Kick-off: differential drive unit for automated guided vehicles

Builders of automated guided vehicles want a drive unit that they can bolt under their own frames. We will supply it complete: two driven wheels side by side, steered by their speed difference, turning freely beneath the vehicle. Plan for 400 units a year.

**Load and motion**
- Carry 600 kg continuously and 1000 kg at most. Each unit drives and brakes the mass that it carries.
- Two 400 W drives on the vehicle's 48 V battery. The servo drives stay in the vehicle.
- Reach 1 m/s, and accelerate 1000 kg at 0.3 m/s² on the level at rated torque.
- Steer 180 degrees either way. The steering angle must be known at power-up.
- With 600 to 1000 kg aboard, keep both wheels loaded when one stands on a 6 mm step.
- If the supply fails, stop 1000 kg from full speed within 1 m on the level, and hold it on a 5 % ramp. The vehicle builders certify to ISO 3691-4.

**Space and fitting**
- Six M6 screws from the vehicle, on a 120 mm circle. The frame is open inside that circle, and all leads go up there.
- At most 215 mm from floor to mounting face, unladen.
- Everything must turn within a 410 mm circle.
- At least 15 mm of ground clearance.
- At most 30 kg, so that two fitters can lift it into place.

**Use**
- Dry indoor halls with smooth concrete, expansion joints and some dust.
- A worn running surface must be changed with hand tools, without opening lubricated gearing.

**Our means**
We turn, mill, grind, cut gears, laser cut, bend, weld and print plastics. Regular suppliers cast, forge, extrude, mould rubber and plastics, heat treat and coat. Motors, bearings, springs and sensors can be bought.

## Design

**What the load asks of each wheel**

At 1000 kg each wheel carries 4905 N. I assume 2 % rolling resistance, or 196 N. Accelerating at 0.3 m/s² adds 300 N. On 150 mm wheels, 496 N of pull is 18.6 N m a wheel, and 1 m/s is 127 rpm.

**1. Gear ratio: 21**

A 400 W servo gives 1.2 N m at 3000 rpm. At 90 % efficiency the torque needs a ratio above 17.2, and the speed needs one below 23.6. A ratio of 21 gives 22.7 N m and 143 rpm, so 605 N of pull and 1.12 m/s.

**2. Motors side by side, not end to end**

With its brake each motor is 120 mm long. Two end to end, with the same side plates and wheels, make the unit at least 410 mm wide, and its corners then sweep 418 mm. I put one motor ahead of the axle and one behind, with their shafts pointing opposite ways. Each reaches past the middle and ends 2 mm from the other side's gear case. The width is 357 mm.

**3. Two gear stages**

- A spur pair of 20 and 60 teeth, module 1, bridges the 40 mm from motor to axle and gives 3:1.
- A planetary stage in the hub gives 7:1, with a sun of 12, three planets of 30 and a fixed ring of 72 teeth.
- Gears are case-hardened 16MnCr5. The fixed ring is cut in the 42CrMo4 spindle.
- Three 4 mm dowels take the torque from carrier to hub cap. At 45 N m peak on a 63 mm circle each carries 480 N, or 38 MPa in shear.

**4. Wheel load kept off the gears**

Hanging the wheel on the gear output shaft would bend the planetary stage. Instead, two 80 x 100 x 10 ball bearings sit between hub and fixed spindle. The wheel's centre lies between them, so the outer one carries 4.2 kN and the inner 0.7 kN.

**5. A wheel that comes off the sealed hub**

The rubber tread is cured on an aluminium rim, which six M5 screws hold. Three small screws keep the hub cap shut when the rim is off, so the grease stays in. Aluminium hubs, caps and rims also help the mass.

**6. Springs that also let the box roll**

A rigid box would lift one wheel on a step. A separate roll pivot would work, but adds a joint under full load. Four springs at 168 x 110 mm do both jobs:

- At 272 N/mm each, 1000 kg compresses them 9.0 mm. A 6 mm step and rated pull add 2.1 mm. At 600 kg that makes 7.5 mm, within their 10.2 mm for long life; at 1000 kg it makes 11.1 mm, within only their 15.3 mm stroke. Two millimetres are preload, so the unit settles 7 of its 12 mm.
- Rolling 1.5 degrees over the 283 mm track covers a 7.4 mm step.
- A 6 mm step at 600 kg moves about 250 N from one wheel to the other, out of 2940 N each.

Between deck and top plate these springs and their seats would raise the unit to 219 mm. They therefore stand inside the box, under the posts.

**7. Short guides that tilt**

A fixed bush 30 mm long with 0.06 mm of play allows a post only 0.1 degrees, and would jam it. Each post runs in a bronze ring with a 5 mm land, which floats and tilts on an O-ring. The springs therefore also take the moment of the pull: 605 N at 134 mm is 81 N m, which nods the box 0.6 degrees.

**8. Closing the load path in the box**

Each wheel stands 42.5 mm outboard of the ledges that carry the springs' bars. That is about 208 N m, which pushes the side plates' tops inward and their lower parts outward. The deck takes 2.6 kN of thrust on two milled pads. The two cross bars take the same force in tension through 5 mm dowels, at 66 MPa in shear. Side plates and deck are S355, the bars aluminium.

**9. An open, toothed swivel**

A central kingpin would block the leads. A slewing ring with a 55 mm bore leaves them room. Thirty 8 mm balls in four-point contact carry 1000 kg with about 460 N each. The outer ring bolts to the vehicle. Its 110 teeth turn a 22-tooth pinion on a multi-turn absolute encoder, so the angle is known at power-up. The top plate is 42CrMo4, 8 mm thick; I estimate 220 MPa in it at full load.

**10. Stopping without power**

Spring-applied motor brakes of 1.3 N m give 27 N m a wheel, or 728 N at the floor.

**11. Leads through the bore**

A slip ring would take height and wear. For half a turn each way, plain leads can twist. Each motor has a power and a feedback lead, clamped in the box and given a slack loop; the fifth lead serves the steering encoder. There is no mechanical stop, so the vehicle's control must keep to 180 degrees.

**How 400 a year are made**

- Deck, side plates, top plate, covers and encoder bracket: laser cut, then drilled, milled or bent. Covers need only two bends.
- Posts, rings, hubs, caps and rims: turned. Bearing surfaces on steel are ground.
- Gears: hobbed. The spindle's inner teeth are shaped, with a relief groove for the cutter.
- Gear cases: milled. Cross bars: sawn from square bar and milled to length.
- Ball cage and cable clamps: sintered nylon, which needs no mould.
- Treads: moulded on the rims, whose grooves and knurl key them.
- Each carrier is reamed with its hub cap, so that all three dowels share the torque. The two stay a pair.
- Bought: motors, encoder, bearings, springs, buffers, lip seals, O-rings, balls and fasteners.

**Assembly and service**

1. Build each hub with its bearings, spindle, sun shaft and planets, and close the cap.
2. Bolt it to its side plate, then add input gear, gear case and motor.
3. Fill the slewing ring with balls, screw it to the top plate, and add encoder and posts.
4. Fit guides and bushes to the deck, pass the posts through, and screw on the spring seats.
5. Join the side plates with the cross bars, clamp the leads, and stand the springs up.
6. Screw the deck down, which preloads the springs, then fit covers and wheels.

In service, the wheels come off outward and the covers downward.

**Check against the brief**

| Target | Verdict |
|---|---|
| 1000 kg | Springs, bars and dowels met by calculation: 11.1 of 15.3 mm; about 70 MPa at the bars' 8 mm holes (2.45 kN x 44 mm on 1770 mm³, plus tension), doubled by the notch, against 276 MPa yield; 66 MPa against the dowels' shear strength of about 240 MPa; top plate and side plates to be tested |
| 600 kg continuous | Life of treads and hub bearings to be tested |
| 2 x 400 W, 48 V | Met |
| 1 m/s | Met, 1.12 m/s |
| 0.3 m/s² | Met by calculation, 0.41 m/s² with 2 % rolling resistance |
| 180 degrees, angle at power-up | Met; the leads' life in twist to be tested |
| 6 mm step | Met, 7.4 mm |
| Stop within 1 m | 0.7 m calculated with 2 % rolling resistance, without brake delay; to be tested |
| Hold on 5 % | Met, 728 N against 490 N |
| ISO 3691-4 | To be assessed on the complete vehicle |
| Six M6 on 120 mm, leads up inside | Met |
| Height 215 mm | Met, 191 mm |
| Circle 410 mm | Met, about 370 mm |
| Clearance 15 mm | Met unladen, 17 mm at the hubs' inner ends beside the treads. At the rim's bore of 128 mm they would clear only 11 mm, so the 5 mm of hub that stands out of each rim is turned down to 116 mm: 75 - 58 = 17 mm, less the tread's squash, which may take 2 mm. The cost is a thinner wall round the lip seal, 8 mm instead of 14. The box has 18.3 mm under the cover screws, less the tread's squash and up to 1 mm of nod; both clearances to be tested at full load. That squash leaves the hubs just 15 mm and nothing for tread wear, so the laden clearance is open: before release, squash and wear must be worked out, the hub ends turned smaller to suit, and the cover screws given flatter heads |
| 30 kg | Estimated 21 to 24 kg; to be weighed |
| Running surface change | Met, six screws a wheel |
| Floor joints, dust | Both wheels stay loaded at joints with up to a 6 mm step, driving across to be tested; dust not shown, see the windows below |

Trade-offs that I accept:

- Climbing 5 % with 1000 kg takes 687 N, more than rated pull, so it is for short ramps at peak torque.
- Below about 220 kg the preload holds the springs at their stop.
- Buffers touch at 1.2 times full load, so hard bumps reach the frame.
- Open windows in the covers let air reach the motors, and dust too. So before release the motors' protection class must be specified, and the post guides need wipers.

design.py (build123d, millimetres) builds the pieces and their assembly, and ends with product, the parts list, where each made piece names the folder of its shop programs. Its other words: bodies: what moves as one, the first standing still; joins: how the copies of a body hold; joints: a tree, each at 0 in the pose drawn; after: joints that move first; flexible: thin and springy; stops: copies that meet at the end of a range; couples: gears, screws, belts and cables; springs: their two ends; cables: drawn only; order: each copy with the way it comes from, and how far; show: about six seconds of the product at work; stands: false if it is held, hung or bolted down; mounted: what a wall, door or bench holds; planet: wheels on a carrier; bends: pressed aside as the other moves; part_of: the larger machine; in_place: wound, tied or threaded where it sits; carries: the load of its use; yearly: how many are made in a year; spec: the ratings, loads, sizes and flows of such a product; turn: leaves its place by turning; drives: what moves each axis; tools: tool points with their payload; tolerances: datums, sizes and fits that matter, by piece. Part 1 of 2:

FILE: design.py
"""Differential drive module for an AGV: two 400 W servo wheels in a sprung box under a toothed slewing ring."""
from math import acos, cos, pi, radians, sin, tan

from build123d import *


# ---------------------------------------------------------------- standard parts
PITCH = {3: 0.5, 4: 0.7, 5: 0.8, 6: 1.0}
CLEAR = {3: 3.4, 4: 4.5, 5: 5.5, 6: 6.6}
CAP_HEAD = {3: (5.5, 2.5), 4: (7, 3), 5: (8.5, 4), 6: (10, 5)}  # ISO 4762: head, key
BUTTON_HEAD = {3: (5.7, 1.65, 2), 4: (7.6, 2.2, 2.5), 6: (10.5, 3.3, 4)}  # ISO 7380: head, height, key
COUNTERBORE = {3: (6.5, 3.1), 4: (8, 4.1), 5: (9.5, 5.4), 6: (11, 6.5)}
SUNK_HEAD = {3: (6.72, 2), 6: (13.44, 4)}  # ISO 10642: head, key
LEAD_IN, EDGE_BREAK = 0.5, 0.3
FIT = 0.03  # play of a pilot, taken off the shaft
PRESS = 0.02  # a dowel's holder is reamed this much under
SLOT_ROOM = 1  # of two dowels, one stands in a slot that points at the other and is this much longer
BACKLASH = 0.08

# ---------------------------------------------------------------- wheel
WHEEL_D, WHEEL_W, TREAD_EDGE_R = 150, 50, 4
AXLE_Z = WHEEL_D / 2
WHEEL_GAP = 8
RIM_D, RIM_BORE, RIM_LIP_T, RIM_LIP_BORE, RIM_EDGE = 134, 128, 9, 104.5, 1
RIM_PCD, RIM_PHASE, RIM_STEP = 117, -15, 30
RIM_GROOVE_D, RIM_GROOVE_W, RIM_GROOVES = 132, 4, (7, 23, 39)  # they key the tread
CAP_STEP_D, CAP_D, CAP_RISE, CAP_BLEND_R, CAP_PCD = 104, 80, 12, 3, 63
WHEEL_TURN = -27

# ---------------------------------------------------------------- box
SIDE_Y, SIDE_T, SIDE_L, SIDE_CORNER_R = 108.5, 15, 224, 6
SIDE_TOP, SIDE_BOTTOM, SIDE_FLAT_L, SIDE_SLOPE = 53, -55, 110, 15  # from the axle
TONGUE_L, TONGUE_H = 94, 2
NOTCH_DEPTH, NOTCH_EDGE_R, END_NOTCH = 2.5, 1, (-13, 25)
SIDE_KNEE = SIDE_BOTTOM + (SIDE_L - SIDE_FLAT_L) / 2 * tan(radians(SIDE_SLOPE))
INNER_Y = SIDE_Y - SIDE_T
EDGE_Y = SIDE_Y - SIDE_T / 2
POCKET_R, POCKET_END, POCKET_TOP, POCKET_DEPTH = 5.5, 104, 35, 11
DECK_L, DECK_W, DECK_T, DECK_CORNER_R = 226, 212, 6, 6
DECK_Z = AXLE_Z + SIDE_TOP
DECK_TOP = DECK_Z + DECK_T
DECK_HOLE_D, DECK_WELL_D, DECK_NOTCH_GAP = 82, 44, 0.5
DECK_PAD_L, DECK_PAD_Y = 72, INNER_Y - 0.05
DECK_SCREW_X = (-95, -65, 65, 95)
COVER_T, COVER_BEND_R, COVER_GAP = 2, 3, 0.3
COVER_TAB_X, COVER_SCREW_X = (6, 43), (14, 35)
WINDOW_W, WINDOW_H, WINDOW_R = 50, 48, 8

# ---------------------------------------------------------------- suspension
POST_X, POST_Y, POST_D, POST_L = 84, 55, 16, 34
POST_PLAY = 0.08  # 0.06 once it is chromed
POST_COLLAR_D, POST_COLLAR_H = 22, 2.5
POST_Z = DECK_Z
BUSH_FLANGE, BUSH_HOLES, BUSH_MOUTH_D = (48, 34, 6), (31, 22), 19  # LMH16 flange
BUSH_D, BUSH_SPIGOT_L, BUSH_BORE, BUSH_LIP_T, DECK_POST_HOLE_D = 30, 4, 26, 1.5, 20
BUSH_TOP = DECK_TOP + BUSH_FLANGE[2]
GUIDE_RING_LAND, GUIDE_FLOAT, GUIDE_END_FLOAT = 5, 0.5, 1  # room for the ring to float sideways, and to tilt 2 degrees with the post
GUIDE_RING_H = BUSH_SPIGOT_L + BUSH_FLANGE[2] - BUSH_LIP_T - GUIDE_END_FLOAT
CUSHION_BORE, CUSHION_CORD, CUSHION_GROOVE_W = 20, 3.5, 4.6  # O-ring, squeezed 14 %
GUIDE_RING_Z = DECK_TOP - BUSH_SPIGOT_L
ROCK_Z = GUIDE_RING_Z + GUIDE_RING_H / 2
TRAVEL, ROLL = 12, 1.5  # the roll takes a step of 7 under one wheel
SPRING_D, SPRING_FREE, SPRING_FITTED, SPRING_RATE = 32, 51, 49, 272  # ISO 10243 heavy: 15.3 of stroke, 10.2 for long life
COIL_D, COIL_WIRE, COILS = 24, (7, 5.4), 6
SEAT_D, SEAT_T, SEAT_NOSE_H, GUIDE_D = 31, 3, 4, 16
GUIDE_L = SPRING_FITTED - SEAT_NOSE_H - TRAVEL  # its rim meets the seat's nose
GUIDE_FOOT_D, GUIDE_FOOT_L = 8, 10
BUFFER_D, BUFFER_L, BUFFER_STROKE, BUFFER_ROOM_D, BUFFER_SEAT_D, BUFFER_SEAT_L = 12, 16, 3, 13.5, 11.7, 3
SPRING_Z = POST_Z - SEAT_T - SPRING_FITTED
BUFFER_AT = GUIDE_L + BUFFER_STROKE - BUFFER_L
BAR_W, BAR_T, BAR_SCREW_PITCH, BAR_DOWEL_D, BAR_DOWEL_DEPTH = 25, 25, 15, 5, 11
LEDGE_L, LEDGE_T = 36, 10
BAR_L = 2 * (INNER_Y + POCKET_DEPTH - 0.2)
BAR_TOP = SPRING_Z - SEAT_T
LEDGE_Z = BAR_TOP - BAR_T
BAR_SCREW_Y = INNER_Y + POCKET_DEPTH / 2
LEDGE_TOP = LEDGE_Z - AXLE_Z
SIDE_POCKETS = [(-POCKET_END, -50, LEDGE_TOP, POCKET_TOP), (POST_X - LEDGE_L / 2, POCKET_END, LEDGE_TOP, POCKET_TOP)]  # x, x, y, y

# ---------------------------------------------------------------- top plate and swivel
PLATE_L, PLATE_W, PLATE_T, PLATE_CORNER = 212, 162, 8, 18
POST_SEAT_D, POST_SEAT_DEPTH = 22.1, 1
PLATE_Z = POST_Z + POST_L - POST_SEAT_DEPTH
PLATE_TOP = PLATE_Z + PLATE_T
POST_RECESS_D, POST_RECESS_DEPTH = 14, 3.5
SWIVEL_BORE, RACE_D, RACE_H, RACE_PCD, RACE_HEAD_H, RACE_DOWEL_D, RACE_DOWEL_CLEAR = 55, 93, 18, 70, 5, 5, 5.2
RING_M, RING_TEETH, RING_FACE, RING_H, RING_BOSS_D, RING_BORE, RING_EDGE = 1.25, 110, 15, 16, 133, 97, 1.2
RING_LIFT, RING_PCD, RING_THREAD_L = 6, 120, 8
RING_Z = PLATE_TOP + RING_LIFT
RING_TURN = -4 * 360 / RING_TEETH
BALL_D, BALLS, BALL_PCD, BALL_LIFT = 8, 30, 95, 12  # static rating 78 kN
FLANK_R, FLANK_OFFSET = 4.2, 0.14  # a pointed arch: each ball bears on four flanks at 45 degrees
SKIRT_D, SKIRT_H, SPLIT_GAP, RACE_THREAD_L = 80, 5, 0.3, 4.9
LOWER_RACE_H = BALL_LIFT - SPLIT_GAP
CAGE_T, CAGE_H, CAGE_POCKET_D = 1.4, 11.2, 8.3
WIPER_T, WIPER_D, WIPER_BORE, WIPER_PRESS = 1, 100, 90, 0.2
LOWER_WIPER_AT, UPPER_WIPER_AT = RING_LIFT - WIPER_T + WIPER_PRESS, RACE_H - WIPER_PRESS  # each sits in one ring and wipes the other's face
PICKUP_TEETH, PICKUP_FACE, PICKUP_HUB_D, PICKUP_HUB_H, PICKUP_SCREW_Z = 22, 10, 18, 7, 4.5
ENCODER_X = RING_M * (RING_TEETH + PICKUP_TEETH) / 2
ENCODER_D, ENCODER_L, ENCODER_BOSS_D, ENCODER_BOSS_H, ENCODER_PCD = 38, 21, 20, 5, 30
ENCODER_LID_D, ENCODER_LID_H = 40, 4
ENCODER_SHAFT_D, ENCODER_SHAFT_L, ENCODER_FLAT, ENCODER_FLAT_L, ENCODER_OUTLET = 6, 20, 0.5, 12, 7
BRACKET_L, BRACKET_W, BRACKET_T, BRACKET_SCREW_Y, BRACKET_SLOT_L = 58, 42, 3, 23, 5.4
TIE_X, TIE_W, TIE_T, SADDLE, SADDLE_FLOOR, SADDLE_BRIDGE = 48, 2.5, 1, (13, 9, 7.5), 3, 1.3
ENCODER_HOLE_D = ENCODER_BOSS_D + 2
ENCODER_Z = PLATE_Z - BRACKET_T
PICKUP_Z = RING_Z - 1 - PICKUP_HUB_H
PICKUP_TURN = 180 / PICKUP_TEETH

# ---------------------------------------------------------------- drive: stations along the axle, outward from the side plate's face
MODULE = 1
PINION_TEETH, GEAR_TEETH, SUN_TEETH, PLANET_TEETH, ANNULUS_TEETH, SUN_SHIFT = 20, 60, 12, 30, 72, 0.3
SPUR_RATIO, HUB_RATIO = GEAR_TEETH / PINION_TEETH, 1 + ANNULUS_TEETH / SUN_TEETH
RATIO = SPUR_RATIO * HUB_RATIO
MOTOR_NM, MOTOR_RPM, BRAKE_NM, EFFICIENCY = 1.2, 3000, 1.3, 0.9
MOTOR_W, MOTOR_L, MOTOR_FLANGE_T, MOTOR_PILOT_D, MOTOR_PILOT_H, MOTOR_PCD = 60, 120, 7, 50, 3, 70  # 60 mm servo flange; the length with its brake
MOTOR_SHAFT_D, MOTOR_SHAFT_L, MOTOR_KEY_W, MOTOR_KEY_L = 14, 30, 5, 16  # DIN 6885 key
MOTOR_ANGLE, MOTOR_AT = -25, -60
MOTOR_OFFSET = MODULE * (PINION_TEETH + GEAR_TEETH) / 2
MOTOR_XY = (MOTOR_OFFSET * cos(radians(MOTOR_ANGLE)), MOTOR_OFFSET * sin(radians(MOTOR_ANGLE)))
PINION_AT, PINION_HUB_D, PINION_HUB_L, PINION_NECK_D, PINION_NECK_L, PINION_FACE = -54, 25, 15, 17, 11, 12
PINION_KEYWAY, PINION_KEYWAY_L, PINION_RUN_OUT_D, PINION_SCREW_Z = 9.3, 20.5, 6, 8
PINION_BORE_L = MOTOR_AT + MOTOR_SHAFT_L - PINION_AT  # the pinion stops on the shaft's end
PINION_L = PINION_HUB_L + PINION_NECK_L + PINION_FACE
GEAR_AT, GEAR_FACE, GEAR_BORE, GEAR_KEYWAY, GEAR_HOLE_D, GEAR_HOLE_PCD = -27, 10, 12, 7.8, 11, 37
GEAR_HUB_D, GEAR_L = 21, 17
KEY_W, KEY_L, KEY_DEPTH = 4, 14, 2.5  # DIN 6885: 40 MPa on its flank, 80 at peak
CASE_T, CASE_ROOM_D, CASE_ROOM_H, CASE_BORE, CASE_CORNER_R, PILOT_DEPTH = 20, 65, 17, 46, 6, 4
CASE_H = -SIDE_T - MOTOR_AT
CASE_RECESS = 8  # the screws' heads are sunk, to clear the other motor's back
CASE_EAR_PCD, CASE_LEDGE_Y, DOWEL_D, DOWEL_SEAT, CASE_SLOT_DEPTH = 82, 26, 4, 8, 10
CASE_EDGE_X, CASE_FOOT_X, CASE_FOOT_Y = MOTOR_XY[0] + MOTOR_W / 2 - CASE_CORNER_R, -5, MOTOR_XY[1] - MOTOR_W / 2 + CASE_CORNER_R
CASE_EARS = [*[(CASE_EAR_PCD / 2 * cos(radians(a)), CASE_EAR_PCD / 2 * sin(radians(a))) for a in (105, 145, 185)], (CASE_FOOT_X, CASE_FOOT_Y)]
CASE_SCREWS = [CASE_EARS[0], *CASE_EARS[2:], (CASE_EDGE_X, CASE_LEDGE_Y)]
CASE_CORNERS = [*CASE_EARS, (CASE_EDGE_X, CASE_FOOT_Y), CASE_SCREWS[-1]]
CASE_DOWELS = [CASE_EARS[1], (44, CASE_LEDGE_Y)]
CLAMP_X, CLAMP_Y, CLAMP_L, CLAMP_W, CLAMP_H, CLAMP_SCREW_PITCH, CLAMP_SQUEEZE = 22, 60.5, 23, 14, 11, 7, 0.8
POWER_D, FEEDBACK_D, SENSOR_D, LEAD_PITCH, OUTLET_H = 7, 6, 5, 13, 4.5
SHAFT_BEARING = (15, 28, 7)  # 6902
SHAFT_BEARING_AT = (-8, 8)
SHAFT_AT, SHAFT_COLLAR_D, SHAFT_NECK_D, SUN_AT, SUN_FACE = -30, 18, 9.8, 35.5, 15
SHAFT_CLIP, BORE_CLIP = (11.5, 1), (29.4, 1.2)  # DIN 471 12 and DIN 472 28: groove, thickness
HUB_BEARING = (80, 100, 10)  # 61816
SLEEVE_L = 10.5
SPINDLE_DRAW = 0.5  # its shoulder stands off the side plate, so that the screws squeeze sleeves and bearings
HUB_BEARING_AT = (SLEEVE_L, 2 * SLEEVE_L + HUB_BEARING[2])
SPINDLE_PILOT_D, SPINDLE_PILOT_L, SPINDLE_HEAD_D, SPINDLE_L, SPINDLE_PCD = 38, 14, 86, 50, 60
SPINDLE_FLOOR, SPINDLE_THROAT_D, ANNULUS_BORE, ANNULUS_RELIEF_D, ANNULUS_RELIEF, ANNULUS_RELIEF_W = 18, 25, 70, 74.5, 35, 4
SEAL_BORE, SEAL_W = 85, 6
HUB_AT, HUB_BORE, HUB_SHOULDER_D = 3, HUB_BEARING[1] - 0.06, 95  # P7, to stay tight when warm
HUB_END_D = 116  # where it stands out of the rim, for ground clearance
CAP_FLANGE_T, CAP_PILOT_L, CAP_ROOM_D, CAP_ROOM_H, CAP_WALL = 4, 3.8, 94, 8, 9
SEALING_WASHER = (5.2, 9, 1)  # DIN 7603
CAP_RECESS = COUNTERBORE[5][1] + SEALING_WASHER[2]
WHEEL_FACE = WHEEL_GAP + WHEEL_W
CAP_AT = WHEEL_FACE - RIM_LIP_T - CAP_FLANGE_T
CAP_H = WHEEL_FACE + CAP_RISE - CAP_AT
HUB_L = CAP_AT - HUB_AT
ORING_CORD, ORING_GROOVE_D, ORING_GROOVE_H = 1.5, 104.2, 1.15
PLANET_AT, PLANET_FACE, PLANET_FLOAT, THRUST_T = 36, 14, 0.3, 1
PLANET_R = MODULE * (SUN_TEETH + PLANET_TEETH) / 2
NEEDLES = (8, 11, 13)  # K 8x11x13
PIN_HEAD_D, PIN_HEAD_H, PIN_FOOT_D, PIN_FOOT_L, PIN_PRESS = 14, 2, 7, 9.5, 0.03
PIN_JOURNAL_L = PLANET_FLOAT + PLANET_FACE + THRUST_T
CARRIER_D, CARRIER_BORE, CARRIER_HOLE_D, CARRIER_HOLE_PCD = 72, 18, 12, 40
CARRIER_AT = PLANET_AT + PLANET_FACE + THRUST_T
CARRIER_T = CAP_AT + CAP_H - CAP_WALL - CARRIER_AT


def polar(d, count, start=0):
    """Evenly spaced places on a circle of diameter d."""
    return [(d / 2 * cos(radians(start + 360 * k / count)), d / 2 * sin(radians(start + 360 * k / count))) for k in range(count)]


def tip_d(module, teeth, shift=0):
    return module * (teeth + 2 + 2 * shift)


POSTS = [(x, y) for x in (-POST_X, POST_X) for y in (-POST_Y, POST_Y)]
BUSH_SCREWS = [(x + i * BUSH_HOLES[0] / 2, y + j * BUSH_HOLES[1] / 2) for x, y in POSTS for i in (-1, 1) for j in (-1, 1)]
DECK_SCREWS = [(x, y) for y in (-EDGE_Y, EDGE_Y) for x in DECK_SCREW_X]
BAR_SCREWS = [(x, y) for y in (-BAR_SCREW_Y, BAR_SCREW_Y) for x in (-BAR_SCREW_PITCH / 2, BAR_SCREW_PITCH / 2)]
BAR_DOWELS = [(0, -BAR_SCREW_Y), (0, BAR_SCREW_Y)]
LEDGE_DOWEL_X = (-POST_X, POST_X)
LEDGE_SCREW_X = [x + s * BAR_SCREW_PITCH / 2 for x in LEDGE_DOWEL_X for s in (-1, 1)]
COVER_SCREWS = [(x, y) for y in (-EDGE_Y, EDGE_Y) for x in COVER_SCREW_X]
BRACKET_SCREWS = [(0, -BRACKET_SCREW_Y), (0, BRACKET_SCREW_Y)]
CLAMP_SCREWS = [(-CLAMP_SCREW_PITCH / 2, 0), (CLAMP_SCREW_PITCH / 2, 0)]
MOTOR_SCREWS = [(MOTOR_XY[0] + x, MOTOR_XY[1] + y) for x, y in polar(MOTOR_PCD, 4, 45)]
RIM_SCREWS, FLANGE_SCREWS = polar(RIM_PCD, 6, RIM_PHASE), polar(RIM_PCD, 3, RIM_PHASE + RIM_STEP / 2)
RIM_HOLES = polar(RIM_PCD, 360 // RIM_STEP, RIM_PHASE)  # the rim goes on in either of two sets
CAP_SCREWS, CAP_DOWELS = polar(CAP_PCD, 3), polar(CAP_PCD, 3, 60)
RACE_SCREWS, RACE_DOWELS, SPLIT_SCREWS = polar(RACE_PCD, 6), polar(RACE_PCD, 2, 90), polar(RACE_PCD, 2, 30)
CARRIER_HOLES = polar(CARRIER_HOLE_PCD, 3, 60)
TOWER_TOP = MOTOR_XY[1] + MOTOR_W / 2
THREAD_L = {"post": 11, "deck": 12, "bar": 12, "cover": 7.5, "case": 10, "motor": 11, "clamp": 6, "spindle": 9.5, "rim": 14, "flange": 7.5}

# ---------------------------------------------------------------- half sections of the turned pieces: (diameter, z), then a chamfer or, negative, a radius
RING_SECTION = [(RING_BORE, 0, 0.3), (tip_d(RING_M, RING_TEETH), 0, RING_EDGE), (tip_d(RING_M, RING_TEETH), RING_FACE, RING_EDGE),
                (RING_BOSS_D, RING_FACE), (RING_BOSS_D, RING_H, 0.3), (RING_BORE, RING_H, 1)]
LOWER_RACE_SECTION = [(SWIVEL_BORE, 0, LEAD_IN), (RACE_D, 0, LEAD_IN), (RACE_D, LOWER_RACE_H), (SKIRT_D, LOWER_RACE_H, LEAD_IN),
                      (SKIRT_D, BALL_LIFT - SKIRT_H), (SWIVEL_BORE, BALL_LIFT - SKIRT_H, 0.3)]
UPPER_RACE_H = RACE_H - BALL_LIFT + SKIRT_H
UPPER_RACE_SECTION = [(SWIVEL_BORE, 0, 0.3), (SKIRT_D - FIT, 0, LEAD_IN), (SKIRT_D - FIT, SKIRT_H), (RACE_D, SKIRT_H),
                      (RACE_D, UPPER_RACE_H, 0.3), (SWIVEL_BORE, UPPER_RACE_H, -1)]
PICKUP_H = PICKUP_HUB_H + PICKUP_FACE
PICKUP_SECTION = [(ENCODER_SHAFT_D, 0), (PICKUP_HUB_D, 0, LEAD_IN), (PICKUP_HUB_D, PICKUP_HUB_H), (tip_d(RING_M, PICKUP_TEETH), PICKUP_HUB_H),
                  (tip_d(RING_M, PICKUP_TEETH), PICKUP_H, 0.3), (ENCODER_SHAFT_D, PICKUP_H)]
POST_SECTION = [(0, 0), (POST_D - POST_PLAY, 0, LEAD_IN), (POST_D - POST_PLAY, POST_L - POST_COLLAR_H, -LEAD_IN), (POST_COLLAR_D, POST_L - POST_COLLAR_H, 0.3),
                (POST_COLLAR_D, POST_L, 0.3), (0, POST_L)]
BUSH_CEILING = BUSH_FLANGE[2] - BUSH_LIP_T
BUSH_SECTION = [(BUSH_BORE, -BUSH_SPIGOT_L, 0.8), (BUSH_D - 2 * FIT, -BUSH_SPIGOT_L, 0.3), (BUSH_D - 2 * FIT, 0), (BUSH_FLANGE[0], 0), (BUSH_FLANGE[0], BUSH_FLANGE[2], LEAD_IN),
                (BUSH_MOUTH_D, BUSH_FLANGE[2], LEAD_IN), (BUSH_MOUTH_D, BUSH_CEILING), (BUSH_BORE, BUSH_CEILING)]
GUIDE_RING_D, GUIDE_RING_MOUTH = BUSH_BORE - 2 * GUIDE_FLOAT, (GUIDE_RING_H - GUIDE_RING_LAND) / 2
GUIDE_RING_SECTION = [(POST_D + 2 * LEAD_IN, 0), (GUIDE_RING_D, 0, 0.3), (GUIDE_RING_D, GUIDE_RING_H, 0.3), (POST_D + 2 * LEAD_IN, GUIDE_RING_H),
                      (POST_D, GUIDE_RING_H - GUIDE_RING_MOUTH), (POST_D, GUIDE_RING_MOUTH)]
CUSHION_GROOVE_AT = (GUIDE_RING_H - CUSHION_GROOVE_W) / 2
SEAT_H = SEAT_NOSE_H + SEAT_T
SEAT_SECTION = [(CLEAR[6], 0), (GUIDE_D, 0, 0.3), (GUIDE_D, SEAT_NOSE_H), (SEAT_D, SEAT_NOSE_H, 0.3), (SEAT_D, SEAT_H), (CLEAR[6], SEAT_H)]
GUIDE_END = -SEAT_T - GUIDE_FOOT_L
GUIDE_SECTION = [(0, GUIDE_END), (GUIDE_FOOT_D + 2 * PRESS, GUIDE_END, LEAD_IN), (GUIDE_FOOT_D + 2 * PRESS, -SEAT_T), (SEAT_D, -SEAT_T), (SEAT_D, 0, 0.3),
                 (GUIDE_D, 0), (GUIDE_D, GUIDE_L, 0.3), (0, GUIDE_L)]
PINION_SECTION = [(MOTOR_SHAFT_D, 0, LEAD_IN), (PINION_HUB_D, 0, LEAD_IN), (PINION_HUB_D, PINION_HUB_L, 1), (PINION_NECK_D, PINION_HUB_L),
                  (PINION_NECK_D, PINION_L - PINION_FACE), (tip_d(MODULE, PINION_TEETH), PINION_L - PINION_FACE), (tip_d(MODULE, PINION_TEETH), PINION_L, LEAD_IN),
                  (0, PINION_L), (0, PINION_BORE_L), (MOTOR_SHAFT_D, PINION_BORE_L)]
GEAR_SECTION = [(GEAR_BORE, 0, LEAD_IN), (tip_d(MODULE, GEAR_TEETH), 0, LEAD_IN), (tip_d(MODULE, GEAR_TEETH), GEAR_FACE, LEAD_IN),
                (GEAR_HUB_D, GEAR_FACE, -1), (GEAR_HUB_D, GEAR_L, LEAD_IN), (GEAR_BORE, GEAR_L, LEAD_IN)]
JOURNAL_D, SUN_D = SHAFT_BEARING[0] + PRESS / 2, tip_d(MODULE, SUN_TEETH, SUN_SHIFT)
COLLAR = (SHAFT_BEARING_AT[0] + SHAFT_BEARING[2], SHAFT_BEARING_AT[1])
BEARING_STOP = SHAFT_BEARING_AT[1] + SHAFT_BEARING[2]
SHAFT_SECTION = [(0, SHAFT_AT), (GEAR_BORE - FIT, SHAFT_AT, LEAD_IN), (GEAR_BORE - FIT, GEAR_AT + GEAR_L), (JOURNAL_D, GEAR_AT + GEAR_L, 0.3),
                 (JOURNAL_D, COLLAR[0]), (SHAFT_COLLAR_D, COLLAR[0], 0.3), (SHAFT_COLLAR_D, COLLAR[1], 0.3), (JOURNAL_D, COLLAR[1]),
                 (JOURNAL_D, BEARING_STOP + 1, LEAD_IN), (SHAFT_NECK_D, BEARING_STOP + 1), (SHAFT_NECK_D, SUN_AT), (SUN_D, SUN_AT),
                 (SUN_D, SUN_AT + SUN_FACE, LEAD_IN), (0, SUN_AT + SUN_FACE)]
HEAD_AT = HUB_BEARING_AT[1] + HUB_BEARING[2]
SPINDLE_SECTION = [(SHAFT_BEARING[1], -SPINDLE_PILOT_L, LEAD_IN), (SPINDLE_PILOT_D - FIT, -SPINDLE_PILOT_L, 1), (SPINDLE_PILOT_D - FIT, SPINDLE_DRAW), (HUB_BEARING[0], SPINDLE_DRAW, 1),
                   (HUB_BEARING[0], HEAD_AT), (SPINDLE_HEAD_D, HEAD_AT, 0.3), (SPINDLE_HEAD_D, SPINDLE_L, LEAD_IN), (ANNULUS_BORE, SPINDLE_L, LEAD_IN),
                   (ANNULUS_BORE, SPINDLE_FLOOR, -1), (SPINDLE_THROAT_D, SPINDLE_FLOOR), (SPINDLE_THROAT_D, BEARING_STOP), (SHAFT_BEARING[1], BEARING_STOP)]
SLEEVE_SECTION = [(HUB_BEARING[0] + 2 * FIT, 0, 0.3), (SEAL_BORE, 0, 0.3), (SEAL_BORE, SLEEVE_L, 0.8), (HUB_BEARING[0] + 2 * FIT, SLEEVE_L, 0.3)]
HUB_SHOULDER = (HUB_BEARING_AT[0] + HUB_BEARING[2] - HUB_AT, HUB_BEARING_AT[1] - HUB_AT)
HUB_SECTION = [(HUB_BORE, 0, LEAD_IN), (HUB_END_D, 0, 1), (HUB_END_D, WHEEL_GAP - HUB_AT), (RIM_BORE - 2 * FIT, WHEEL_GAP - HUB_AT, EDGE_BREAK),
               (RIM_BORE - 2 * FIT, HUB_L, LEAD_IN), (ORING_GROOVE_D, HUB_L),
               (ORING_GROOVE_D, HUB_L - ORING_GROOVE_H), (HUB_BORE, HUB_L - ORING_GROOVE_H, 0.3), (HUB_BORE, HUB_SHOULDER[1]),
               (HUB_SHOULDER_D, HUB_SHOULDER[1]), (HUB_SHOULDER_D, HUB_SHOULDER[0]), (HUB_BORE, HUB_SHOULDER[0])]
CAP_STEP_H = CAP_FLANGE_T + RIM_LIP_T
CAP_SECTION = [(CAP_ROOM_D, -CAP_PILOT_L, 0.3), (HUB_BORE - 2 * FIT, -CAP_PILOT_L, LEAD_IN), (HUB_BORE - 2 * FIT, 0), (RIM_BORE - 0.5, 0, 0.3),
               (RIM_BORE - 0.5, CAP_FLANGE_T, LEAD_IN), (CAP_STEP_D, CAP_FLANGE_T), (CAP_STEP_D, CAP_STEP_H, LEAD_IN), (CAP_D, CAP_STEP_H, -CAP_BLEND_R),
               (CAP_D, CAP_H, 1), (0, CAP_H), (0, CAP_H - CAP_WALL), (CARRIER_D, CAP_H - CAP_WALL), (CARRIER_D, CAP_ROOM_H, LEAD_IN), (CAP_ROOM_D, CAP_ROOM_H, -1)]
RIM_SECTION = [(RIM_BORE, 0, LEAD_IN), (RIM_D, 0, RIM_EDGE), (RIM_D, WHEEL_W, RIM_EDGE), (RIM_LIP_BORE, WHEEL_W, 0.3),
               (RIM_LIP_BORE, WHEEL_W - RIM_LIP_T, LEAD_IN), (RIM_BORE, WHEEL_W - RIM_LIP_T)]
TREAD_SECTION = [(RIM_D - 2 * RIM_EDGE, 0), (WHEEL_D, 0, -TREAD_EDGE_R), (WHEEL_D, WHEEL_W, -TREAD_EDGE_R), (RIM_D - 2 * RIM_EDGE, WHEEL_W),
                 (RIM_D, WHEEL_W - RIM_EDGE), (RIM_D, RIM_EDGE)]
PLANET_D = tip_d(MODULE, PLANET_TEETH, -SUN_SHIFT)
PLANET_SECTION = [(NEEDLES[1], 0, 0.3), (PLANET_D, 0, LEAD_IN), (PLANET_D, PLANET_FACE, LEAD_IN), (NEEDLES[1], PLANET_FACE, 0.3)]
PIN_SECTION = [(0, -PIN_JOURNAL_L - PIN_HEAD_H), (PIN_HEAD_D, -PIN_JOURNAL_L - PIN_HEAD_H), (PIN_HEAD_D, -PIN_JOURNAL_L), (NEEDLES[0] - FIT, -PIN_JOURNAL_L),
               (NEEDLES[0] - FIT, 0), (PIN_FOOT_D + PIN_PRESS, 0), (PIN_FOOT_D + PIN_PRESS, PIN_FOOT_L, LEAD_IN), (0, PIN_FOOT_L)]
CARRIER_SECTION = [(CARRIER_BORE, 0), (CARRIER_D - FIT, 0, LEAD_IN), (CARRIER_D - FIT, CARRIER_T, LEAD_IN), (CARRIER_BORE, CARRIER_T)]

UP, DOWN = (Align.CENTER, Align.CENTER, Align.MIN), (Align.CENTER, Align.CENTER, Align.MAX)


# ---------------------------------------------------------------- features
def half_section(corners):
    """A sketch to revolve about Z."""
    with BuildSketch(Plane.XZ) as sketch:
        with BuildLine():
            Polyline(*[(d / 2, z) for d, z, *_ in corners], close=True)
        make_face()
        for d, z, size in (c for c in corners if len(c) == 3):
            corner = sketch.vertices().sort_by_distance((d / 2, z, 0))[0]
            if size > 0:
                chamfer(corner, size)
            else:
                fillet(corner, -size)
    return sketch.sketch


def tooth_outline(module, teeth, shift=0, thinner=BACKLASH, root=None, tip=None):
    """A gear of 20 degrees pressure angle, with a tooth on +X."""
    angle, pitch_r = radians(20), module * teeth / 2
    base = pitch_r * cos(angle)
    root, tip = root or pitch_r + module * (shift - 1.25), tip or pitch_r + module * (shift + 1)
    half = (module * (pi / 2 + 2 * shift * tan(angle)) - thinner) / (2 * pitch_r) + tan(angle) - angle
    start = max(base, root)

    def flank(r, side, k):
        roll = acos(min(base / r, 1))
        turn = 2 * pi * k / teeth + side * (half - tan(roll) + roll)
        return r * cos(turn), r * sin(turn)

    def middle(r, k):
        return r * cos(2 * pi * k / teeth), r * sin(2 * pi * k / teeth)

    edges = []
    for k in range(teeth):
        edges.append(Edge.make_three_point_arc(flank(tip, -1, k), middle(tip, k), flank(tip, 1, k)))
        edges.append(Edge.make_three_point_arc(flank(root, 1, k), middle(root, k + 0.5), flank(root, -1, k + 1)))
        for side in (-1, 1):
            edges.append(Edge.make_three_point_arc(*(flank(r, side, k) for r in (start, (start + tip) / 2, tip))))
            if start > root:
                edges.append(Edge.make_line(flank(root, side, k), flank(start, side, k)))
    return Face(Wire(edges))


def tooth_gaps(module, teeth, shift=0):
    """What the hob takes from a blank."""
    with BuildSketch() as sketch:
        Circle(tip_d(module, teeth, shift) / 2 + module)
        add(tooth_outline(module, teeth, shift, tip=tip_d(module, teeth, shift) / 2 + 0.05 * module), mode=Mode.SUBTRACT)
    return sketch.sketch


def annulus_outline():
    """The room inside the fixed ring of the planetary stage."""
    pitch_r = MODULE * ANNULUS_TEETH / 2
    return tooth_outline(MODULE, ANNULUS_TEETH, -SUN_SHIFT, -BACKLASH, ANNULUS_BORE / 2 - 0.2, pitch_r + MODULE * (1.25 - SUN_SHIFT))


def drilled(d, depth):
    """A blind hole, down from each current location."""
    Cylinder(d / 2, depth, align=DOWN, mode=Mode.SUBTRACT)


def tapped(d, depth):
    """A blind thread, drilled three pitches deeper."""
    drilled(d, depth)
    drilled(d - PITCH[d], depth + 3 * PITCH[d])


def counterbored(d):
    drilled(COUNTERBORE[d][0], COUNTERBORE[d][1])
    Hole(CLEAR[d] / 2)


def countersunk(d):
    """For an ISO 10642 screw."""
    Cone(CLEAR[d] / 2, SUNK_HEAD[d][0] / 2, (SUNK_HEAD[d][0] - CLEAR[d]) / 2, align=DOWN, mode=Mode.SUBTRACT)
    Hole(CLEAR[d] / 2)


def lead_in(d, size=LEAD_IN):
    Cone(d / 2, d / 2 + size, size, align=DOWN, mode=Mode.SUBTRACT)


def dowel_slot(d, depth, rotation=0):
    """Down from each current location, with a lead-in. It clocks a piece and leaves the dowels' distance free."""
    with BuildSketch(mode=Mode.PRIVATE) as slot:
        SlotOverall(d + SLOT_ROOM, d + FIT, rotation=rotation)
    with BuildSketch(mode=Mode.PRIVATE) as mouth:
        SlotOverall(d + SLOT_ROOM + 2 * EDGE_BREAK, d + FIT + 2 * EDGE_BREAK, rotation=rotation)
    room = extrude(slot.sketch, -depth, mode=Mode.PRIVATE) + extrude(mouth.sketch, -EDGE_BREAK, taper=45, mode=Mode.PRIVATE)
    add(room, mode=Mode.SUBTRACT)


def groove(inner_d, outer_d, z, width, mode=Mode.SUBTRACT):
    revolve(half_section([(inner_d, z), (outer_d, z), (outer_d, z + width), (inner_d, z + width)]), Axis.Z, mode=mode)


def above(places, z):
    return Locations(*[Location((x, y, z)) for x, y in places])


def below(places, z):
    return Locations(*[Location((x, y, z), (180, 0, 0)) for x, y in places])


def raceway(z):
    with BuildSketch(Plane.XZ) as arch:
        with Locations((BALL_PCD / 2, z)):
            Rectangle(2 * FLANK_R, 2 * FLANK_R)
        for dr in (-FLANK_OFFSET, FLANK_OFFSET):
            for dz in (-FLANK_OFFSET, FLANK_OFFSET):
                with Locations((BALL_PCD / 2 + dr, z + dz)):
                    Circle(FLANK_R, mode=Mode.INTERSECT)
    revolve(arch.sketch, Axis.Z, mode=Mode.SUBTRACT)


# ---------------------------------------------------------------- swivel
def make_ring_gear():
    """Outer ring of the slewing bearing; the vehicle bolts on with 6 x M6."""
    with BuildPart() as ring:
        revolve(half_section(RING_SECTION), Axis.Z)
        raceway(BALL_LIFT - RING_LIFT)
        groove(RING_BORE, WIPER_D, UPPER_WIPER_AT - RING_LIFT, WIPER_T)
        extrude(tooth_gaps(RING_M, RING_TEETH), RING_FACE, dir=(0, 0, 1), mode=Mode.SUBTRACT)
        with above(polar(RING_PCD, 6), RING_H):
            drilled(6, RING_THREAD_L)
            Hole((6 - PITCH[6]) / 2)
    return ring.part


def make_lower_race():
    """The inner ring is split at the balls, so that they can be filled in; two small screws then hold the bearing together"""
    with BuildPart() as race:
        revolve(half_section(LOWER_RACE_SECTION), Axis.Z)
        raceway(BALL_LIFT)
        groove(WIPER_BORE, RACE_D, LOWER_WIPER_AT, WIPER_T)
        with Locations(*RACE_SCREWS):
            Hole(CLEAR[5] / 2)
        with Locations(RACE_DOWELS[0]):
            Hole(RACE_DOWEL_D / 2)
        with below(RACE_DOWELS[1:], 0):
            dowel_slot(RACE_DOWEL_D, LOWER_RACE_H, 90)
        with below(SPLIT_SCREWS, 0):
            counterbored(3)
    return race.part


def make_upper_race():
    """It seats on its skirt, which is ground to set the bearing's play."""
    with BuildPart() as race:
        revolve(half_section(UPPER_RACE_SECTION), Axis.Z)
        raceway(SKIRT_H)
        with above(RACE_SCREWS, UPPER_RACE_H):
            drilled(COUNTERBORE[5][0], RACE_HEAD_H)
            lead_in(COUNTERBORE[5][0], EDGE_BREAK)
            Hole(CLEAR[5] / 2)
        with above(RACE_DOWELS, UPPER_RACE_H):
            Hole(RACE_DOWEL_CLEAR / 2)
            lead_in(RACE_DOWEL_CLEAR, EDGE_BREAK)
        with below(SPLIT_SCREWS, 0):
            tapped(3, RACE_THREAD_L)
    return race.part


def make_ball_cage():
    with BuildPart() as cage:
        Cylinder((BALL_PCD + CAGE_T) / 2, CAGE_H)
        Hole((BALL_PCD - CAGE_T) / 2)
        with PolarLocations(BALL_PCD / 2, BALLS):
            Cylinder(CAGE_POCKET_D / 2, BALL_D, rotation=(0, 90, 0), mode=Mode.SUBTRACT)
    return cage.part


def make_swivel_seal():
    with BuildPart() as seal:
        Cylinder(WIPER_D / 2, WIPER_T, align=UP)
        Hole(WIPER_BORE / 2)
    return seal.part


def plate_outline():
    with BuildSketch() as sketch:
        Rectangle(PLATE_L, PLATE_W)
        chamfer(sketch.vertices(), PLATE_CORNER)
    return sketch.sketch


def make_top_plate():
    """Pre-hardened plate: at full load it is bent with about 220 MPa, and splays the posts by 0.2 at the guide rings."""
    with BuildPart() as plate:
        extrude(plate_outline(), PLATE_T)
        Hole(SWIVEL_BORE / 2)
        with Locations((ENCODER_X, 0)):
            Hole(ENCODER_HOLE_D / 2)
        chamfer(plate.edges().filter_by(Plane.XY), LEAD_IN)
        with above(POSTS, PLATE_T):
            drilled(POST_RECESS_D, POST_RECESS_DEPTH)
            lead_in(POST_RECESS_D, EDGE_BREAK)
            Hole(CLEAR[6] / 2)
        with below(POSTS, 0):
            drilled(POST_SEAT_D, POST_SEAT_DEPTH)
        with Locations(*RACE_SCREWS):
            Hole(5 / 2)
        with Locations(*RACE_DOWELS):
            Hole((RACE_DOWEL_D - PRESS) / 2)
        with Locations((TIE_X, 0)):
            Hole(3 / 2)
        with Locations((ENCODER_X, 0)):
            with Locations(*BRACKET_SCREWS):
                Hole(3 / 2)
    return plate.part


def bracket_outline():
    """The slots set the pinion's backlash."""
    with BuildSketch() as sketch:
        RectangleRounded(BRACKET_W, BRACKET_L, 12)
        Circle(ENCODER_BOSS_D / 2 + 0.1, mode=Mode.SUBTRACT)
        with Locations(*BRACKET_SCREWS):
            SlotOverall(BRACKET_SLOT_L, CLEAR[3], mode=Mode.SUBTRACT)
    return sketch.sketch


def make_encoder_bracket():
    with BuildPart() as bracket:
        extrude(bracket_outline(), BRACKET_T)
        with above(polar(ENCODER_PCD, 3), BRACKET_T):
            countersunk(3)
    return bracket.part


def make_encoder_pinion():
    with BuildPart() as pinion:
        revolve(half_section(PICKUP_SECTION), Axis.Z)
        extrude(tooth_gaps(RING_M, PICKUP_TEETH), PICKUP_H, dir=(0, 0, 1), mode=Mode.SUBTRACT)
        with Locations(Location((PICKUP_HUB_D / 2, 0, PICKUP_SCREW_Z), (0, 90, 0))):
            drilled(3, PICKUP_HUB_D / 2)
    return pinion.part


# ---------------------------------------------------------------- suspension
def make_post():
    """Its collar keeps the joint shut up to 30 N m."""
    with BuildPart() as post:
        revolve(half_section(POST_SECTION), Axis.Z)
        with above([(0, 0)], POST_L):
            tapped(6, THREAD_L["post"])
        with below([(0, 0)], 0):
            tapped(6, THREAD_L["post"])
    return post.part


def make_linear_bush():
    """Shuts a guide ring in against the deck. z = 0 is the flange's underside."""
    length, width, thick = BUSH_FLANGE
    with BuildPart() as bush:
        revolve(half_section(BUSH_SECTION), Axis.Z)
        Box(length, width, 2 * thick, mode=Mode.INTERSECT)
        with Locations((0, 0, thick)):
            with GridLocations(*BUSH_HOLES, 2, 2):
                counterbored(4)
    return bush.part


def make_guide_ring():
    """Self-aligning: it floats and tilts on its O-ring, so the post bears on it sideways only, and the springs take pitch and roll"""
    with BuildPart() as ring:
        revolve(half_section(GUIDE_RING_SECTION), Axis.Z)
        groove(CUSHION_BORE, GUIDE_RING_D, CUSHION_GROOVE_AT, CUSHION_GROOVE_W)
    return ring.part


def make_spring_seat():
    """Also the rebound stop, against the deck."""
    with BuildPart() as seat:
        revolve(half_section(SEAT_SECTION), Axis.Z)
        with below([(0, 0)], 0):
            countersunk(6)
    return seat.part


def make_spring_guide():
    """The spring stands on its flange, at z = 0. Its cup holds the buffer, and the cup's rim is the bump stop."""
    with BuildPart() as guide:
        revolve(half_section(GUIDE_SECTION), Axis.Z)
        with above([(0, 0)], GUIDE_L):
            drilled(BUFFER_ROOM_D, GUIDE_L - BUFFER_AT - BUFFER_SEAT_L)
            drilled(BUFFER_SEAT_D, GUIDE_L - BUFFER_AT)
    return guide.part


def make_cross_bar():
    """Carries two springs and lies on a ledge in each side plate. Its dowels tie the plates together; its screws only keep it down."""
    with BuildPart() as bar:
        Box(BAR_W, BAR_L, BAR_T, align=DOWN)
        with below(BAR_SCREWS, -BAR_T):
            tapped(5, THREAD_L["bar"])
        with below(BAR_DOWELS, -BAR_T):
            drilled(BAR_DOWEL_D, BAR_DOWEL_DEPTH)
        with Locations((0, -POST_Y), (0, POST_Y)):
            Hole(GUIDE_FOOT_D / 2)
            lead_in(GUIDE_FOOT_D)
    return bar.part


# ---------------------------------------------------------------- box
def deck_outline(stock=0):
    """Under load the side plates lean inward, with their tongues against the two pads."""
    with BuildSketch() as sketch:
        RectangleRounded(DECK_L, DECK_W, DECK_CORNER_R)
        with Locations((0, -EDGE_Y), (0, EDGE_Y)):
            Rectangle(TONGUE_L + 2 * DECK_NOTCH_GAP, SIDE_T + 2 * DECK_NOTCH_GAP, mode=Mode.SUBTRACT)
        Rectangle(DECK_PAD_L, 2 * (DECK_PAD_Y + stock))
        Circle(DECK_HOLE_D / 2, mode=Mode.SUBTRACT)
        with Locations((ENCODER_X, 0)):
            Circle(DECK_WELL_D / 2, mode=Mode.SUBTRACT)
    return sketch.sketch


def make_deck():
    with BuildPart() as deck:
        extrude(deck_outline(), DECK_T)
        chamfer(deck.edges().filter_by(Plane.XY), LEAD_IN)
        with above(POSTS, DECK_T):
            Hole(DECK_POST_HOLE_D / 2)
            drilled(BUSH_D, BUSH_SPIGOT_L)
            lead_in(BUSH_D)
        with Locations(*BUSH_SCREWS):
            Hole(4 / 2)
        with Locations(*DECK_SCREWS):
            Hole(CLEAR[5] / 2)
    return deck.part


SIDE_CORNERS = [(SIDE_FLAT_L / 2, SIDE_BOTTOM), (SIDE_L / 2, SIDE_KNEE), (SIDE_L / 2, SIDE_TOP)]
NOTCH_CORNERS = [(TONGUE_L / 2, SIDE_BOTTOM), *[(SIDE_L / 2, y) for y in END_NOTCH], (TONGUE_L / 2, SIDE_TOP + TONGUE_H)]
LEDGE_NOTCHES = [(x - LEDGE_L / 2, x + LEDGE_L / 2, SIDE_BOTTOM - POCKET_R, LEDGE_TOP - LEDGE_T) for x in LEDGE_DOWEL_X]


def side_outline():
    """About the axle. The tongue keys into the deck; the notches take the covers' tabs."""
    with BuildSketch() as sketch:
        with BuildLine():
            Polyline(*SIDE_CORNERS, *[(-x, y) for x, y in reversed(SIDE_CORNERS)], close=True)
        make_face()
        fillet(sketch.vertices().filter_by(lambda v: v.Y > SIDE_BOTTOM + 1), SIDE_CORNER_R)
        with Locations((0, SIDE_TOP)):
            Rectangle(TONGUE_L, 2 * TONGUE_H)
        with Locations((0, SIDE_BOTTOM)):
            Rectangle(TONGUE_L, 2 * NOTCH_DEPTH, mode=Mode.SUBTRACT)
        with Locations((-SIDE_L / 2, sum(END_NOTCH) / 2), (SIDE_L / 2, sum(END_NOTCH) / 2)):
            Rectangle(2 * NOTCH_DEPTH, END_NOTCH[1] - END_NOTCH[0], mode=Mode.SUBTRACT)
        fillet([sketch.vertices().sort_by_distance((s * x, y, 0))[0] for x, y in NOTCH_CORNERS for s in (-1, 1)], NOTCH_EDGE_R)
    return sketch.sketch


def side_pockets():
    """In the inner face. The floor of each pocket is the ledge for a cross bar; the notch below it takes the screws' heads."""
    with BuildSketch() as sketch:
        for x0, x1, y0, y1 in SIDE_POCKETS + LEDGE_NOTCHES:
            with Locations(((x0 + x1) / 2, (y0 + y1) / 2)):
                RectangleRounded(x1 - x0, y1 - y0, POCKET_R)
    return sketch.sketch


def make_side_plate():
    with BuildPart() as plate:
        extrude(side_outline(), SIDE_T, dir=(0, 0, -1))
        chamfer(plate.edges().filter_by(Plane.XY), LEAD_IN)
        extrude(Plane.XY.offset(-SIDE_T) * side_pockets(), POCKET_DEPTH, dir=(0, 0, 1), mode=Mode.SUBTRACT)
        Hole(SPINDLE_PILOT_D / 2)
        lead_in(SPINDLE_PILOT_D)
        with below(polar(SPINDLE_PCD, 6), -SIDE_T):
            counterbored(6)
        with below(CASE_SCREWS, -SIDE_T):
            tapped(5, THREAD_L["case"])
        with below(CASE_DOWELS, -SIDE_T):
            drilled(DOWEL_D - PRESS, DOWEL_SEAT)
        with Locations(*[Location((x, SIDE_TOP, -SIDE_T / 2), (-90, 0, 0)) for x in DECK_SCREW_X]):
            tapped(5, THREAD_L["deck"])
        with Locations(*[Location((s * x, SIDE_BOTTOM + NOTCH_DEPTH, -SIDE_T / 2), (90, 0, 0)) for x in COVER_SCREW_X for s in (-1, 1)]):
            tapped(4, THREAD_L["cover"])
        with Locations(*[Location((x, LEDGE_TOP - LEDGE_T, BAR_SCREW_Y - SIDE_Y), (90, 0, 0)) for x in LEDGE_SCREW_X]):
            drilled(CLEAR[5], LEDGE_T)
        with Locations(*[Location((x, LEDGE_TOP - LEDGE_T, BAR_SCREW_Y - SIDE_Y), (90, 0, 0)) for x in LEDGE_DOWEL_X]):
            drilled(BAR_DOWEL_D - PRESS, LEDGE_T)
    return plate.part


COVER_X = SIDE_L / 2 - NOTCH_DEPTH  # inner faces, from the axle
COVER_FLOOR = SIDE_BOTTOM + NOTCH_DEPTH
COVER_LINE = [(COVER_GAP, COVER_FLOOR), (SIDE_FLAT_L / 2, COVER_FLOOR),
              (COVER_X, COVER_FLOOR + (COVER_X - SIDE_FLAT_L / 2) * tan(radians(SIDE_SLOPE))), (COVER_X, SIDE_TOP - 2 * COVER_GAP)]


def make_cover():
    """End wall and half the floor, bent from one sheet."""
    with BuildPart() as cover:
        with BuildSketch(Plane.XZ):
            with BuildLine():
                FilletPolyline(*COVER_LINE, radius=COVER_BEND_R)
                offset(amount=COVER_T, side=Side.RIGHT)
            make_face()
        extrude(amount=INNER_Y - COVER_GAP, both=True)
        with Locations((COVER_X + COVER_T / 2, 0, sum(END_NOTCH) / 2)):
            Box(COVER_T, 2 * SIDE_Y, END_NOTCH[1] - END_NOTCH[0] - 4 * COVER_GAP)
        with Locations((sum(COVER_TAB_X) / 2, 0, COVER_FLOOR)):
            Box(COVER_TAB_X[1] - COVER_TAB_X[0], 2 * SIDE_Y, COVER_T, align=DOWN)
        with BuildSketch(Plane.YZ.offset(COVER_X)):
            with Locations((0, SIDE_TOP)):
                RectangleRounded(WINDOW_W, 2 * WINDOW_H, WINDOW_R)
        extrude(amount=COVER_T, mode=Mode.SUBTRACT)
        with above(COVER_SCREWS, COVER_FLOOR):
            drilled(CLEAR[4], COVER_T)
    return cover.part


# ---------------------------------------------------------------- first stage
def tower_outline():
    with BuildSketch() as sketch:
        with Locations(MOTOR_XY):
            RectangleRounded(MOTOR_W, MOTOR_W, CASE_CORNER_R)
    return sketch.sketch


def case_outline():
    with BuildSketch() as sketch:
        Polygon(*CASE_CORNERS, align=None)
        offset(amount=CASE_CORNER_R)
    return sketch.sketch

def make_gear_case():
    """Closes the first stage against the side plate and carries the motor"""
    with BuildPart() as case:
        extrude(case_outline(), CASE_T, dir=(0, 0, -1))
        extrude(tower_outline(), CASE_H, dir=(0, 0, -1))
        drilled(CASE_ROOM_D, CASE_ROOM_H)
        with below([MOTOR_XY], -CASE_H):
            Hole(CASE_BORE / 2)
            drilled(MOTOR_PILOT_D, PILOT_DEPTH)
            lead_in(MOTOR_PILOT_D)
        with below(MOTOR_SCREWS, -CASE_H):
            tapped(5, THREAD_L["motor"])
        with below(CASE_SCREWS, -CASE_T):
            drilled(COUNTERBORE[5][0], CASE_RECESS)
            Hole(CLEAR[5] / 2)
        with Locations(CASE_DOWELS[0]):
            dowel_slot(DOWEL_D, CASE_SLOT_DEPTH)
        with Locations(CASE_DOWELS[1]):
            Hole(DOWEL_D / 2)
        with Locations(*[Location((CLAMP_X + x, TOWER_TOP, CLAMP_Y - INNER_Y), (-90, 0, 0)) for x, _ in CLAMP_SCREWS]):
            tapped(3, THREAD_L["clamp"])
    return case.part


def make_motor_pinion():
    """Too small to take the motor's shaft under its teeth, so it is cut on a stub beyond it. The keyway is slotted into a cross hole in the neck."""
    with BuildPart() as pinion:
        revolve(half_section(PINION_SECTION), Axis.Z)
        Box(PINION_KEYWAY, MOTOR_KEY_W, PINION_KEYWAY_L, align=(Align.MIN, Align.CENTER, Align.MIN), mode=Mode.SUBTRACT)
        with Locations(Location((PINION_NECK_D / 2, 0, PINION_KEYWAY_L), (0, 90, 0))):
            drilled(PINION_RUN_OUT_D, PINION_NECK_D / 2)
        extrude(Plane.XY.offset(PINION_L) * tooth_gaps(MODULE, PINION_TEETH), PINION_FACE + 1, dir=(0, 0, -1), mode=Mode.SUBTRACT)
        with Locations(Location((0, PINION_HUB_D / 2, PINION_SCREW_Z), (-90, 0, 0))):
            drilled(4, PINION_HUB_D / 2)
    return pinion.part


def make_input_gear():
    with BuildPart() as gear:
        revolve(half_section(GEAR_SECTION), Axis.Z)
        Box(GEAR_KEYWAY, KEY_W, GEAR_L, align=(Align.MIN, Align.CENTER, Align.MIN), mode=Mode.SUBTRACT)
        extrude(tooth_gaps(MODULE, GEAR_TEETH), GEAR_FACE, dir=(0, 0, 1), mode=Mode.SUBTRACT)
        with Locations(*polar(GEAR_HOLE_PCD, 6, 30)):
            Hole(GEAR_HOLE_D / 2)
    return gear.part


KEY_PLANE = Plane(((GEAR_BORE - FIT) / 2 - KEY_DEPTH, 0, GEAR_AT + GEAR_L / 2), x_dir=(0, 0, 1), z_dir=(1, 0, 0))


def make_sun_shaft():
    with BuildPart() as shaft:
        revolve(half_section(SHAFT_SECTION), Axis.Z)
        groove(SHAFT_CLIP[0], GEAR_BORE, GEAR_AT - SHAFT_CLIP[1] - 0.1, SHAFT_CLIP[1] + 0.1)
        extrude(Plane.XY.offset(SUN_AT) * tooth_gaps(MODULE, SUN_TEETH, SUN_SHIFT), SUN_FACE, dir=(0, 0, 1), mode=Mode.SUBTRACT)
        with BuildSketch(KEY_PLANE):
            SlotOverall(KEY_L, KEY_W)
        extrude(amount=KEY_W, mode=Mode.SUBTRACT)
    return shaft.part


def make_cable_clamp():
    with BuildPart() as clamp:
        with BuildSketch(Plane.YZ):
            RectangleRounded(CLAMP_L, CLAMP_H, 1, align=(Align.CENTER, Align.MIN))
            for y, d in ((-LEAD_PITCH / 2, POWER_D), (LEAD_PITCH / 2, FEEDBACK_D)):
                with Locations((y, 0)):
                    SlotOverall(2 * (d - CLAMP_SQUEEZE), d, rotation=90, mode=Mode.SUBTRACT)
        extrude(amount=CLAMP_W / 2, both=True)
        with Locations(*CLAMP_SCREWS):
            Hole(CLEAR[3] / 2)
    return clamp.part


# ---------------------------------------------------------------- hub reducer and wheel
def make_spindle():
    """Fixed axle of the wheel, and ring gear of its planetary stage."""
    with BuildPart() as spindle:
        revolve(half_section(SPINDLE_SECTION), Axis.Z)
        groove(SHAFT_BEARING[1], BORE_CLIP[0], SHAFT_BEARING_AT[0] - BORE_CLIP[1] - 0.1, BORE_CLIP[1] + 0.1)
        groove(ANNULUS_BORE, ANNULUS_RELIEF_D, ANNULUS_RELIEF - ANNULUS_RELIEF_W, ANNULUS_RELIEF_W)
        extrude(Plane.XY.offset(ANNULUS_RELIEF) * annulus_outline(), SPINDLE_L - ANNULUS_RELIEF, dir=(0, 0, 1), mode=Mode.SUBTRACT)
        with below(polar(SPINDLE_PCD, 6), SPINDLE_DRAW):
            tapped(6, THREAD_L["spindle"])
    return spindle.part


def make_sleeve():
    """Two of these space the bearings' inner rings; the lip seal runs on the first."""
    with BuildPart() as sleeve:
        revolve(half_section(SLEEVE_SECTION), Axis.Z)
    return sleeve.part


def make_hub():
    with BuildPart() as hub:
        revolve(half_section(HUB_SECTION), Axis.Z)
        with above(RIM_HOLES, HUB_L):
            tapped(5, THREAD_L["rim"])
        with above(FLANGE_SCREWS, HUB_L):
            tapped(3, THREAD_L["flange"])
    return hub.part


def make_planet():
    with BuildPart() as planet:
        revolve(half_section(PLANET_SECTION), Axis.Z)
        extrude(tooth_gaps(MODULE, PLANET_TEETH, -SUN_SHIFT), PLANET_FACE, dir=(0, 0, 1), mode=Mode.SUBTRACT)
    return planet.part


def make_planet_pin():
    with BuildPart() as pin:
        revolve(half_section(PIN_SECTION), Axis.Z)
    return pin.part


def make_carrier():
    with BuildPart() as carrier:
        revolve(half_section(CARRIER_SECTION), Axis.Z)
        with Locations(*polar(2 * PLANET_R, 3)):
            Hole(PIN_FOOT_D / 2)
        with Locations(*CARRIER_HOLES):
            Hole(CARRIER_HOLE_D / 2)
        with Locations(*CAP_SCREWS):
            Hole(5 / 2)
        with Locations(*CAP_DOWELS):
            Hole((DOWEL_D - PRESS) / 2)
    return carrier.part


def make_hub_cap():
    """Takes the torque from the carrier to the rim. Sealing washers and the dowels close its holes."""
    with BuildPart() as cap:
        revolve(half_section(CAP_SECTION), Axis.Z)
        with above(CAP_SCREWS, CAP_H):
            drilled(COUNTERBORE[5][0], CAP_RECESS)
            drilled(CLEAR[5], CAP_WALL)
        with above(CAP_DOWELS, CAP_H):
            drilled(DOWEL_D, CAP_WALL)
            lead_in(DOWEL_D, EDGE_BREAK)
        with Locations(*RIM_HOLES):
            Hole(CLEAR[5] / 2)
        with above(FLANGE_SCREWS, CAP_FLANGE_T):
            countersunk(3)
    return cap.part


def make_rim():
    """Grooved against the tread's walking off, and knurled between the grooves against its creeping round."""
    with BuildPart() as rim:
        revolve(half_section(RIM_SECTION), Axis.Z)
        for z in RIM_GROOVES:
            groove(RIM_GROOVE_D, RIM_D, z, RIM_GROOVE_W)
        with above(RIM_SCREWS, WHEEL_W):
            drilled(*COUNTERBORE[5])
            lead_in(COUNTERBORE[5][0], EDGE_BREAK)
            drilled(CLEAR[5], RIM_LIP_T)
    return rim.part


def make_tread():
    with BuildPart() as tread:
        revolve(half_section(TREAD_SECTION), Axis.Z)
        for z in RIM_GROOVES:
            groove(RIM_GROOVE_D, RIM_D, z, RIM_GROOVE_W, Mode.ADD)
    return tread.part


# ---------------------------------------------------------------- bought parts
def hex_socket(key, z, depth):
    with BuildSketch(Plane.XY.offset(z)) as sketch:
        RegularPolygon(key / 2, 6, major_radius=False)
    extrude(sketch.sketch, -depth, mode=Mode.SUBTRACT)


def cap_screw(d, length):
    head, key = CAP_HEAD[d]
    with BuildPart() as screw:
        revolve(half_section([(0, -length), (d, -length, 0.1 * d), (d, 0), (head, 0), (head, d, 0.1 * d), (0, d)]), Axis.Z)
        hex_socket(key, d, 0.55 * d)
    return screw.part


def button_screw(d, length):
    head, height, key = BUTTON_HEAD[d]
    with BuildPart() as screw:
        with BuildSketch(Plane.XZ):
            with BuildLine():
                Polyline((0.65 * key, height), (0, height), (0, -length), (0.4 * d, -length), (d / 2, 0.1 * d - length), (d / 2, 0), (head / 2, 0), (head / 2, 0.15 * height))
                RadiusArc((0.65 * key, height), (head / 2, 0.15 * height), head / 2)
            make_face()
        revolve(axis=Axis.Z)
        hex_socket(key, height, 0.6 * height)
    return screw.part
